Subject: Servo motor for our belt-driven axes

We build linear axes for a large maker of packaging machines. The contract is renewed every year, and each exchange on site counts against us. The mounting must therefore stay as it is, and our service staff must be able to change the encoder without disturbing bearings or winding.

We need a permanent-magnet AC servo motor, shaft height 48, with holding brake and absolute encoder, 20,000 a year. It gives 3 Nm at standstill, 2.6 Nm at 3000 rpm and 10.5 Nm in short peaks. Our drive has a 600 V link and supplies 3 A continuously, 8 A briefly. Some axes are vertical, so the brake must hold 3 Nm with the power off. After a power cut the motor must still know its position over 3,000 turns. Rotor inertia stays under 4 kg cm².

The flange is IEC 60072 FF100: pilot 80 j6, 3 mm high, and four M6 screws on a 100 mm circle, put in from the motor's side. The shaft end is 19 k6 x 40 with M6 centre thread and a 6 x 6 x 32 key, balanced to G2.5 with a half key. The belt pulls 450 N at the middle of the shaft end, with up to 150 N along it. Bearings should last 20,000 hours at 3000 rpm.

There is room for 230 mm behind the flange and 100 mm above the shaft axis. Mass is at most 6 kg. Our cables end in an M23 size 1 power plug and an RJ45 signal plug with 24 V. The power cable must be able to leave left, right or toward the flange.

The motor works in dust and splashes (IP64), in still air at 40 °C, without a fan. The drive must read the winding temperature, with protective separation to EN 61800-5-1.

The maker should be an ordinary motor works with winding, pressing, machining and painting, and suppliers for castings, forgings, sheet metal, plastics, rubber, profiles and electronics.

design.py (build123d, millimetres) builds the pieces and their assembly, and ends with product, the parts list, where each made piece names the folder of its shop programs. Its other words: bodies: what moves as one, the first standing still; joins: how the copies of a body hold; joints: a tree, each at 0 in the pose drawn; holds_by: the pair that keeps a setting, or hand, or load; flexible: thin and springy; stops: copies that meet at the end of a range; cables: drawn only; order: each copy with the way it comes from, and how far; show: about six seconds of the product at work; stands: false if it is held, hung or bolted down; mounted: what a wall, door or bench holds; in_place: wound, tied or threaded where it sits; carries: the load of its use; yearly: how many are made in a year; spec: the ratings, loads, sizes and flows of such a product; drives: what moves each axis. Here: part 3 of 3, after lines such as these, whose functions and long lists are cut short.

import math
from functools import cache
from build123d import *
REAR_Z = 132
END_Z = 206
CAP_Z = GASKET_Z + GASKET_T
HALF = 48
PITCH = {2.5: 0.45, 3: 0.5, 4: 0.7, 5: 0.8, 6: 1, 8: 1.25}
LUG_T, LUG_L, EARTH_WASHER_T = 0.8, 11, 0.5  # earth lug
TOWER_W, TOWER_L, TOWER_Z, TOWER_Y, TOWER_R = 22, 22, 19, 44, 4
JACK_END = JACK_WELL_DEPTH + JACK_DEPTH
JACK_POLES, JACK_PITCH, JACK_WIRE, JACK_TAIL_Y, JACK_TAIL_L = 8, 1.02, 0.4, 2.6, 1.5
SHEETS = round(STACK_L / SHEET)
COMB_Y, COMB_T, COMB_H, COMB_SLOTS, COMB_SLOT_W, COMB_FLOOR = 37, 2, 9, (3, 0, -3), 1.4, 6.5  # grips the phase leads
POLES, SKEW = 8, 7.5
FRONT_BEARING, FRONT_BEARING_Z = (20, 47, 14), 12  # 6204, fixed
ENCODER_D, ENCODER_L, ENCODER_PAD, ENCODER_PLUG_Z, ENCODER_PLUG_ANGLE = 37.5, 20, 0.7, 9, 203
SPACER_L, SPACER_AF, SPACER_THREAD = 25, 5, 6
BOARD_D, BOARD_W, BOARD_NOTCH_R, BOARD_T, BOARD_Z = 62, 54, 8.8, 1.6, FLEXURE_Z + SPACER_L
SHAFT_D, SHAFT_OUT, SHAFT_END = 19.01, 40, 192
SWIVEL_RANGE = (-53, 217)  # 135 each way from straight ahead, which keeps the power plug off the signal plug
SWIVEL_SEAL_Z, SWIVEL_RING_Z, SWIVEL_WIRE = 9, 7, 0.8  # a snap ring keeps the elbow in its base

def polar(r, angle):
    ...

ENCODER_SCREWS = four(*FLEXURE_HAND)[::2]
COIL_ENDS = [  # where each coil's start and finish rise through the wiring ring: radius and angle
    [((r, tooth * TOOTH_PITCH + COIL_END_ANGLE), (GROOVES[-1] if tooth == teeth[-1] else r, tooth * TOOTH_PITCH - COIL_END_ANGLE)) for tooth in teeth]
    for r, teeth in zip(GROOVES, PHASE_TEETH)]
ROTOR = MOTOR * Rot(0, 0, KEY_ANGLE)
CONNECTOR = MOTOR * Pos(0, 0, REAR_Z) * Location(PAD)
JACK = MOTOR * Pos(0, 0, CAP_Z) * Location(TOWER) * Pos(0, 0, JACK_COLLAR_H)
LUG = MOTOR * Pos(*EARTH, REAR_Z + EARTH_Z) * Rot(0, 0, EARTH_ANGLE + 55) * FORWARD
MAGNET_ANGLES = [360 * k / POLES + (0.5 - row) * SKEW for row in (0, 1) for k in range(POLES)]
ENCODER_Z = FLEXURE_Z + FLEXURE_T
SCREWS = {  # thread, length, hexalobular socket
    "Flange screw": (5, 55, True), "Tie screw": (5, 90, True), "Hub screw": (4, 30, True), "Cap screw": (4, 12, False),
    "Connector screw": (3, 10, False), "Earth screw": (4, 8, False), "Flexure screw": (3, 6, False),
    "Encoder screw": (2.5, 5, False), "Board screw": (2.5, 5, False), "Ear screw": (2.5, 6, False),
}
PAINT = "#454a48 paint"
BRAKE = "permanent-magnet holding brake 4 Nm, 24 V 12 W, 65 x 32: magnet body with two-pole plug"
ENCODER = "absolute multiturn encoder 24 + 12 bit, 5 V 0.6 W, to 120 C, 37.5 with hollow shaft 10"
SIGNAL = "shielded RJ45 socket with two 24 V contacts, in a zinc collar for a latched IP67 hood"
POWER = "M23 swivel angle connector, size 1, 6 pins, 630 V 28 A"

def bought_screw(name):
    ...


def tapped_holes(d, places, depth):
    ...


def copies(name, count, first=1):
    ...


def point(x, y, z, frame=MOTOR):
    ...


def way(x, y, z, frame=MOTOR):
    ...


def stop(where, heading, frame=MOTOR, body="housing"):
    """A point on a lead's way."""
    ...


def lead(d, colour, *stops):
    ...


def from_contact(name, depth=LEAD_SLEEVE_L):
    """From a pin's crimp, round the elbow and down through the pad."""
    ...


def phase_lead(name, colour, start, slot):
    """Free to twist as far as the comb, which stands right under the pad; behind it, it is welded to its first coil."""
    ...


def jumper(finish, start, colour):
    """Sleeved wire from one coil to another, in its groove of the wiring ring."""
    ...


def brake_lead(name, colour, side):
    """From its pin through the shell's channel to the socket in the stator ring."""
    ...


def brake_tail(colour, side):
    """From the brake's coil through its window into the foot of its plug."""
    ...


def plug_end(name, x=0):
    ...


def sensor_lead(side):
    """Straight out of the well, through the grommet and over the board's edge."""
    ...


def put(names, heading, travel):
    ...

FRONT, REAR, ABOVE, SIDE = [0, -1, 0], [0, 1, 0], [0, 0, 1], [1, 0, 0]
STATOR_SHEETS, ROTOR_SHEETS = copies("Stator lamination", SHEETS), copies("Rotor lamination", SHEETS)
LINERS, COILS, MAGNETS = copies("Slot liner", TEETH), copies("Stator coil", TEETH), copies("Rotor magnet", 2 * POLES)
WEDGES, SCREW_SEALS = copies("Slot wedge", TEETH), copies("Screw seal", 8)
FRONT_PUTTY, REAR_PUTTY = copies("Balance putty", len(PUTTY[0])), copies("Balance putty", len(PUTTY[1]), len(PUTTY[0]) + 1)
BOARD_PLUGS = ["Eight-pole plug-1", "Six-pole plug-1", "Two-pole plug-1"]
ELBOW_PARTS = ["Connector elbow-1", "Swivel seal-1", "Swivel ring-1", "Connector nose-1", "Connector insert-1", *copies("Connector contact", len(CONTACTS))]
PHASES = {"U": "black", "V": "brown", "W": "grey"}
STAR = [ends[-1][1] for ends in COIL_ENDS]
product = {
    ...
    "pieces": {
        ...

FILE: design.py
        "Brake plug": {"bought": BRAKE, "finish": "black plastic", "grams": 1},
        "Brake hub": {"bought": "armature with flat spring and hub 26, for the 4 Nm holding brake", "finish": "blackened steel", "grams": 150},
        "Brake shim": {"bought": "shim ring DIN 988 26x37x0.5", "material": "steel", "finish": "steel"},
        "Brake socket": {"bought": "blind-mate panel socket, 2 poles, keyed, 24 V 3 A, to 150 C", "finish": "black plastic", "grams": 1},
        "Encoder body": {"bought": ENCODER, "finish": "aluminium", "grams": 115, "threads": tapped_holes(2.5, ENCODER_SCREWS, 6)},
        "Encoder hub": {"bought": ENCODER, "finish": "stainless steel", "grams": 15},
        "Encoder washer": {"bought": "ISO7089 M8"},
        "Encoder nut": {"bought": "ISO4035 M8"},
        "Board spacer": {"bought": "hexagon spacer M2.5 x 25, male and female, 5 across flats", "material": "brass", "finish": "nickel",
                         "threads": [{"male": True, "d": 2.5, "pitch": PITCH[2.5], "from": [0, 0, 0], "to": [0, 0, -SPACER_THREAD]},
                                     {"male": False, "d": 2.5, "pitch": PITCH[2.5], "from": [0, 0, SPACER_L], "to": [0, 0, SPACER_L - SPACER_THREAD]}]},
        **{f"{word}-pole plug": {"bought": f"Molex DuraClik ISL header with latched, keyed plug, {poles} poles, 125 V 3 A, to 125 C", "finish": "white plastic", "grams": grams}
           for word, poles, grams in (("Eight", 8, 1.6), ("Six", 6, 1.3), ("Two", 2, 0.6))},
        "Signal socket": {"bought": SIGNAL, "finish": PAINT, "grams": 16},
        "Signal contact": {"bought": SIGNAL, "finish": "brass", "grams": 0.02},
        "Earth lug": {"bought": "ring terminal DIN 46234 4-1", "material": "copper", "finish": "tin"},
        "Earth washer": {"bought": "DIN137 M4"},
        "Lead sleeve": {"bought": "silicone-glass sleeving 14.5, class H", "finish": "#b5532a plastic", "grams": 0.4},
        "Sealing ring": {"bought": "copper sealing ring DIN 7603 A 4x8", "material": "copper", "finish": "tin"},
        "Screw seal": {"bought": "copper sealing ring DIN 7603 A 5x9", "material": "copper", "finish": "tin"},
        "Connector base": {"bought": POWER, "finish": PAINT, "grams": 22},
        "Connector elbow": {"bought": POWER, "finish": PAINT, "grams": 55},
        "Swivel seal": {"bought": POWER, "material": "rubber FKM", "finish": "black rubber", "grams": 0.1},
        "Swivel ring": {"bought": POWER, "finish": "stainless steel", "grams": 0.2},
        "Connector nose": {"bought": POWER, "finish": "nickel", "grams": 16},
        "Connector insert": {"bought": POWER, "finish": "#8e1c1c plastic", "grams": 6},
        "Connector contact": {"bought": POWER, "finish": "brass", "grams": 0.6},
        **{name: bought_screw(name) for name in SCREWS},
    },
    "bodies": {
        "housing": ["Front shield-1"],
        "rotor": ["Shaft-1", "Shaft key-1", "Brake key-1", "Seal sleeve-1", *ROTOR_SHEETS, *MAGNETS, "Rotor band-1", "Front bearing inner-1",
                  "Rear bearing inner-1", "Circlip-1", "Brake hub-1", "Encoder hub-1", "Encoder washer-1", "Encoder nut-1",
                  "Brake shim-1", *copies("Balance ring", 2), *FRONT_PUTTY, *REAR_PUTTY],
        "elbow": ELBOW_PARTS,
    },
    "joins": [
        # The three housing joints have flange sealant, and the encoder nut and all screws but the earth screw have threadlocker;
        # Bonding varnish between the sheets; the shell is shrunk on over adhesive, which fills the key's play: press
        *[[a, b, "glue"] for sheets in (STATOR_SHEETS, ROTOR_SHEETS) for a, b in zip(sheets, sheets[1:])],
        *[[sheet, "Stator shell-1", "press"] for sheet in STATOR_SHEETS],
        # Impregnating resin
        *[[liner, coil, "glue"] for liner, coil in zip(LINERS, COILS)],
        *[[coil, "End insulator-2", "glue"] for coil in COILS],
        ["End insulator-1", STATOR_SHEETS[0], "glue"], ["End insulator-2", STATOR_SHEETS[-1], "glue"],
        *[[wedge, coil, "glue"] for wedge, coil in zip(WEDGES, COILS)],
        ["Wiring ring-1", "End insulator-2", "glue"], ["Temperature sensor-1", "Wiring ring-1", "glue"],
        # A slotted pin springs tight in both its holes
        ["Spring pin-1", "Stator ring-1", "press"], ["Spring pin-2", "Rear shield-1", "press"],
        *[[pin, "Stator shell-1", "press"] for pin in copies("Spring pin", 2)],
        *[[dowel, "Front shield-1", "press"] for dowel in copies("Dowel", 2)],
        # The core is keyed by its tabs and pressed on its ground seat, between the balance rings
        *[[name, "Shaft-1", "press"] for name in (*ROTOR_SHEETS, *copies("Balance ring", 2))],
        *[[pellet, ring, "glue"] for ring, pellets in zip(copies("Balance ring", 2), (FRONT_PUTTY, REAR_PUTTY)) for pellet in pellets],
        *[[magnet, ROTOR_SHEETS[SHEETS // 4 + k // POLES * SHEETS // 2], "glue"] for k, magnet in enumerate(MAGNETS)],
        *[["Rotor band-1", magnet, "tie"] for magnet in MAGNETS],
        *[[name, "Shaft-1", "press"] for name in ("Shaft key-1", "Brake key-1", "Brake hub-1", "Front bearing inner-1", "Rear bearing inner-1", "Seal sleeve-1")],
        ["Circlip-1", "Shaft-1", "snap"],
        ["Shaft seal-1", "Front shield-1", "press"],
        ["Grommet-1", "Rear shield-1", "snap"],
        ["Signal socket-1", "Encoder cap-1", "glue"],
        *[[name, "Interface board-1", "solder"] for name in BOARD_PLUGS],
        ["Rating label-1", "Stator shell-1", "glue"], ["Approval label-1", "Stator shell-1", "glue"],
        ["Warning label-1", "Rear shield-1", "glue"], ["Round label-1", "Front shield-1", "glue"],
    ],
    "joints": [
        {"name": "shaft", "type": "hinge", "on": "housing", "moves": "rotor", "at": point(0, 0, FRONT_BEARING_Z), "axis": FRONT},
        {"name": "swivel", "type": "hinge", "on": "housing", "moves": "elbow", "at": point(0, 0, SWIVEL_SEAL_Z, CONNECTOR), "axis": ABOVE,
         "range": list(SWIVEL_RANGE), "holds_by": ["Swivel seal-1", "Connector base-1"]},
    ],
    "stops": [{"joint": "swivel", "at": end, "between": ["Connector elbow-1", "Connector base-1"]} for end in SWIVEL_RANGE],
    "drives": [{"joint": "shaft", "by": [STATOR_SHEETS[SHEETS // 4], MAGNETS[0]], "rated": 2.6, "peak": 10.5, "speed": 18000, "brake": True}],
    # Supply rails, all from the drive in its cabinet:
    #   motor, 3 x 400 V from the 600 V link, 1.9 A rated and 7.6 A peak: pins U, V, W, 0.75 mm2 leads to coils 3, 4, 5, jumpers to the star point
    #   brake, 24 V 0.5 A from the drive's brake output: two pins, leads through the shell's channel to the brake's socket and plug
    #   earth: pin PE, green-yellow lead to the lug under its own screw in the rear shield
    #   signal, 24 V 0.1 A: RJ45 socket, eight-pole lead to the board, which makes 5 V 0.15 A for the encoder and 3.3 V 0.2 A for itself
    # The same lead carries the shield and the two pairs of the 100 Mbit/s link to the board's transformer.
    # The board reads the encoder through its six-pole lead and the Pt1000 through two leads in the grommet.
    # Fuses and the current limits of all three rails are in the drive, which also trips on the Pt1000.
    # The stop button acts in the drive: it cuts the inverter and the brake's supply, and the brake's magnets hold the shaft.
    "cables": [
        *[phase_lead(name, colour, ends[0][0], slot) for (name, colour), ends, slot in zip(PHASES.items(), COIL_ENDS, COMB_SLOTS)],
        *[jumper(coil[1], following[0], colour) for colour, ends in zip(PHASES.values(), COIL_ENDS) for coil, following in zip(ends, ends[1:])],
        *[jumper(b, a, "yellow") for a, b in zip(STAR, STAR[1:])],
        brake_lead("brake +", "red", -1), brake_lead("brake -", "blue", 1), brake_tail("red", -1), brake_tail("blue", 1),
        lead(1.5, "#9acd32", *from_contact("PE"), stop((-13, 33, REAR_Z + 16), (-1, -0.6, 0)), stop((LUG_L, 0, 1.8), (-1, 0, 0), LUG)),
        sensor_lead(-1), sensor_lead(1),
        lead(1.2, "grey", stop((*polar(ENCODER_D / 2 + 4.5, ENCODER_PLUG_ANGLE), ENCODER_Z + ENCODER_PLUG_Z), (*polar(1, ENCODER_PLUG_ANGLE), 0)),
             stop((-33, -5.5, BOARD_Z), (0, 0, 1)), plug_end("encoder")),
        # The only lead that crosses to the cap lies across the board, and straightens as the cap is lifted by 45
        lead(1.2, "green", stop((0, JACK_TAIL_Y, -JACK_END - JACK_TAIL_L), (0, 0, -1), JACK), stop((1, 26.5, CAP_Z + TOWER_Z + 2), (0, 0, 1)),
             stop((1, BOARD_W / 2 + 1.6, BOARD_Z + 1), (0, 0, 1)), stop((1, BOARD_W / 2 - 3, BOARD_Z + BOARD_T + 4), (0, -1, 0)), plug_end("link")),
    ],
    "order": [
        {"group": "stack", "steps": [{"put": STATOR_SHEETS[:1]}, *[put(sheet, REAR, 5) for sheet in STATOR_SHEETS[1:]]]},  # baked under pressure
        {"put": ["@stack"]},
        put(LINERS, REAR, 65),
        put("End insulator-1", FRONT, 10), put("End insulator-2", REAR, 10),
        {"put": COILS, "in_place": "wound"},  # by needle; the liners' lips stand open until then
        put(WEDGES, REAR, 80),
        put("Wiring ring-1", REAR, 10),  # jumpers and phase leads are welded on and laid in, in the open
        put("Temperature sensor-1", REAR, 15),  # then the stator is impregnated
        put("Stator shell-1", FRONT, 75),  # heated to 150 C, until its shoulder meets the stack
        put("Spring pin-1", FRONT, 15), put("Spring pin-2", REAR, 15),
        put("Stator ring-1", FRONT, 15),

        put("Brake socket-1", FRONT, 20),  # its leads go ahead through the channel, which is still open at both ends
        put(copies("Ear screw", 2), FRONT, 15),
        {"group": "rear", "steps": [{"put": ["Rear shield-1"]}, put("Grommet-1", REAR, 10), put("Earth lug-1", FRONT, 30),
                                    put("Earth washer-1", FRONT, 30), put("Earth screw-1", FRONT, 35), put("Lead sleeve-1", ABOVE, 15),
                                    put("Wave spring-1", FRONT, 35)]},
        put("@rear", REAR, 25),  # phase and brake leads go up through the pad, the sensor's through the grommet
        put(SCREW_SEALS[4:], FRONT, 20), put(copies("Tie screw", 4), FRONT, 100),
        {"group": "runner", "steps": [
            {"put": ["Shaft-1"]},
            put("Balance ring-1", REAR, 130),
            {"group": "core", "steps": [{"put": ROTOR_SHEETS[:1]}, *[put(sheet, REAR, 5) for sheet in ROTOR_SHEETS[1:]]]},
            put("@core", REAR, 125),
            *[put(magnet, way(*polar(1, angle), 0, ROTOR), 10) for magnet, angle in zip(MAGNETS, MAGNET_ANGLES)],
            put("Balance ring-2", REAR, 70),
            {"put": ["Rotor band-1"], "in_place": "wound"},
            {"group": "front", "steps": [
                {"put": ["Front shield-1"]},
                put(copies("Dowel", 2), REAR, 35),
                put(["Front bearing inner-1", "Front bearing outer-1"], REAR, 50),
                put("Bearing retainer-1", REAR, 40),
                put(["Brake body-1", "Brake bobbin-1", "Brake coil-1", "Brake plug-1"], REAR, 35),
                put(copies("Sealing ring", 4), FRONT, 20), put(copies("Hub screw", 4), FRONT, 45)]},
            # The shim is chosen from the height of the brake's poles over the bearing's inner ring, with that ring pushed forward
            put("Brake shim-1", FRONT, 105),
            put("Brake key-1", way(0, 1, 0, ROTOR), 20),
            put("Brake hub-1", FRONT, 105),
            # The rotor is spun with a half key, and balanced in both rings
            *[put(pellet, FRONT, 4.5) for pellet in FRONT_PUTTY], *[put(pellet, REAR, 10) for pellet in REAR_PUTTY],
            put(["Rear bearing inner-1", "Rear bearing outer-1"], REAR, 55),
            put("@front", FRONT, 100),  # pressed on by the inner ring, through the seal's bore
            put("Circlip-1", FRONT, 60),
            put("Seal sleeve-1", FRONT, 55),
            put("Shaft seal-1", FRONT, 55),
        ]},
        put("@runner", FRONT, 200),  # spigot and dowel lead the brake's plug into its socket
        put(SCREW_SEALS[:4], FRONT, 15), put(copies("Flange screw", 4), FRONT, 70),
        put("Connector O-ring-1", ABOVE, 10),
        put(["Connector base-1", *ELBOW_PARTS], ABOVE, 15),
        put(copies("Connector screw", 4), ABOVE, 20),  # two with the elbow swung to 37, two with it at 127
        {"group": "encoder", "steps": [{"put": ["Encoder body-1", "Encoder hub-1"]}, put("Encoder flexure-1", FRONT, 10), put(copies("Encoder screw", 2), FRONT, 10)]},
        put("@encoder", REAR, 35),
        put("Encoder washer-1", REAR, 10), put("Encoder nut-1", REAR, 10),
        put(copies("Flexure screw", 2), REAR, 35),
        put(copies("Board spacer", 4), REAR, 35),
        {"group": "board", "steps": [{"put": ["Interface board-1"]}, put(BOARD_PLUGS, REAR, 10)]},
        put("@board", REAR, 10),
        put(copies("Board screw", 4), REAR, 15),  # encoder and sensor are plugged in, in the open
        {"group": "cap", "steps": [{"put": ["Encoder cap-1"]}, put(["Signal socket-1", *copies("Signal contact", JACK_POLES)], ABOVE, 20)]},
        put("Cap gasket-1", REAR, 40),
        put("@cap", REAR, 45),
        put(copies("Cap screw", 4), REAR, 50),
        put(["Rating label-1", "Round label-1"], ABOVE, 10), put(["Approval label-1", "Warning label-1"], SIDE, 10),
        put("Shaft key-1", way(0, 1, 0, ROTOR), 10),
    ],
    "show": [
        {"move": {"swivel": 170}, "seconds": 1},
        {"move": {"shaft": 90}, "seconds": 0.6},
        {"move": {"shaft": -90}, "seconds": 0.8},
        {"move": {"shaft": 1080}, "seconds": 2.8, "steady": True},
        {"move": {"swivel": 0}, "seconds": 1},
    ],
    "stands": False,
    "mounted": ["Front shield-1"],
    "carries": [{"on": ["Shaft-1"], "newtons": 450}],
    # The volts are the winding's; brake and board work at 24 V
    "spec": {"size": [2 * HALF, SHAFT_OUT + END_Z, 138], "grams": 5300, "volts": 400, "watts": 820, "ip": 64,
             "mates": [["Front shield-1", "PCD 100"], ["Shaft-1", "M6"]],
             "loads": [{"joint": "shaft", "newton_metres": 10.5}]},
}
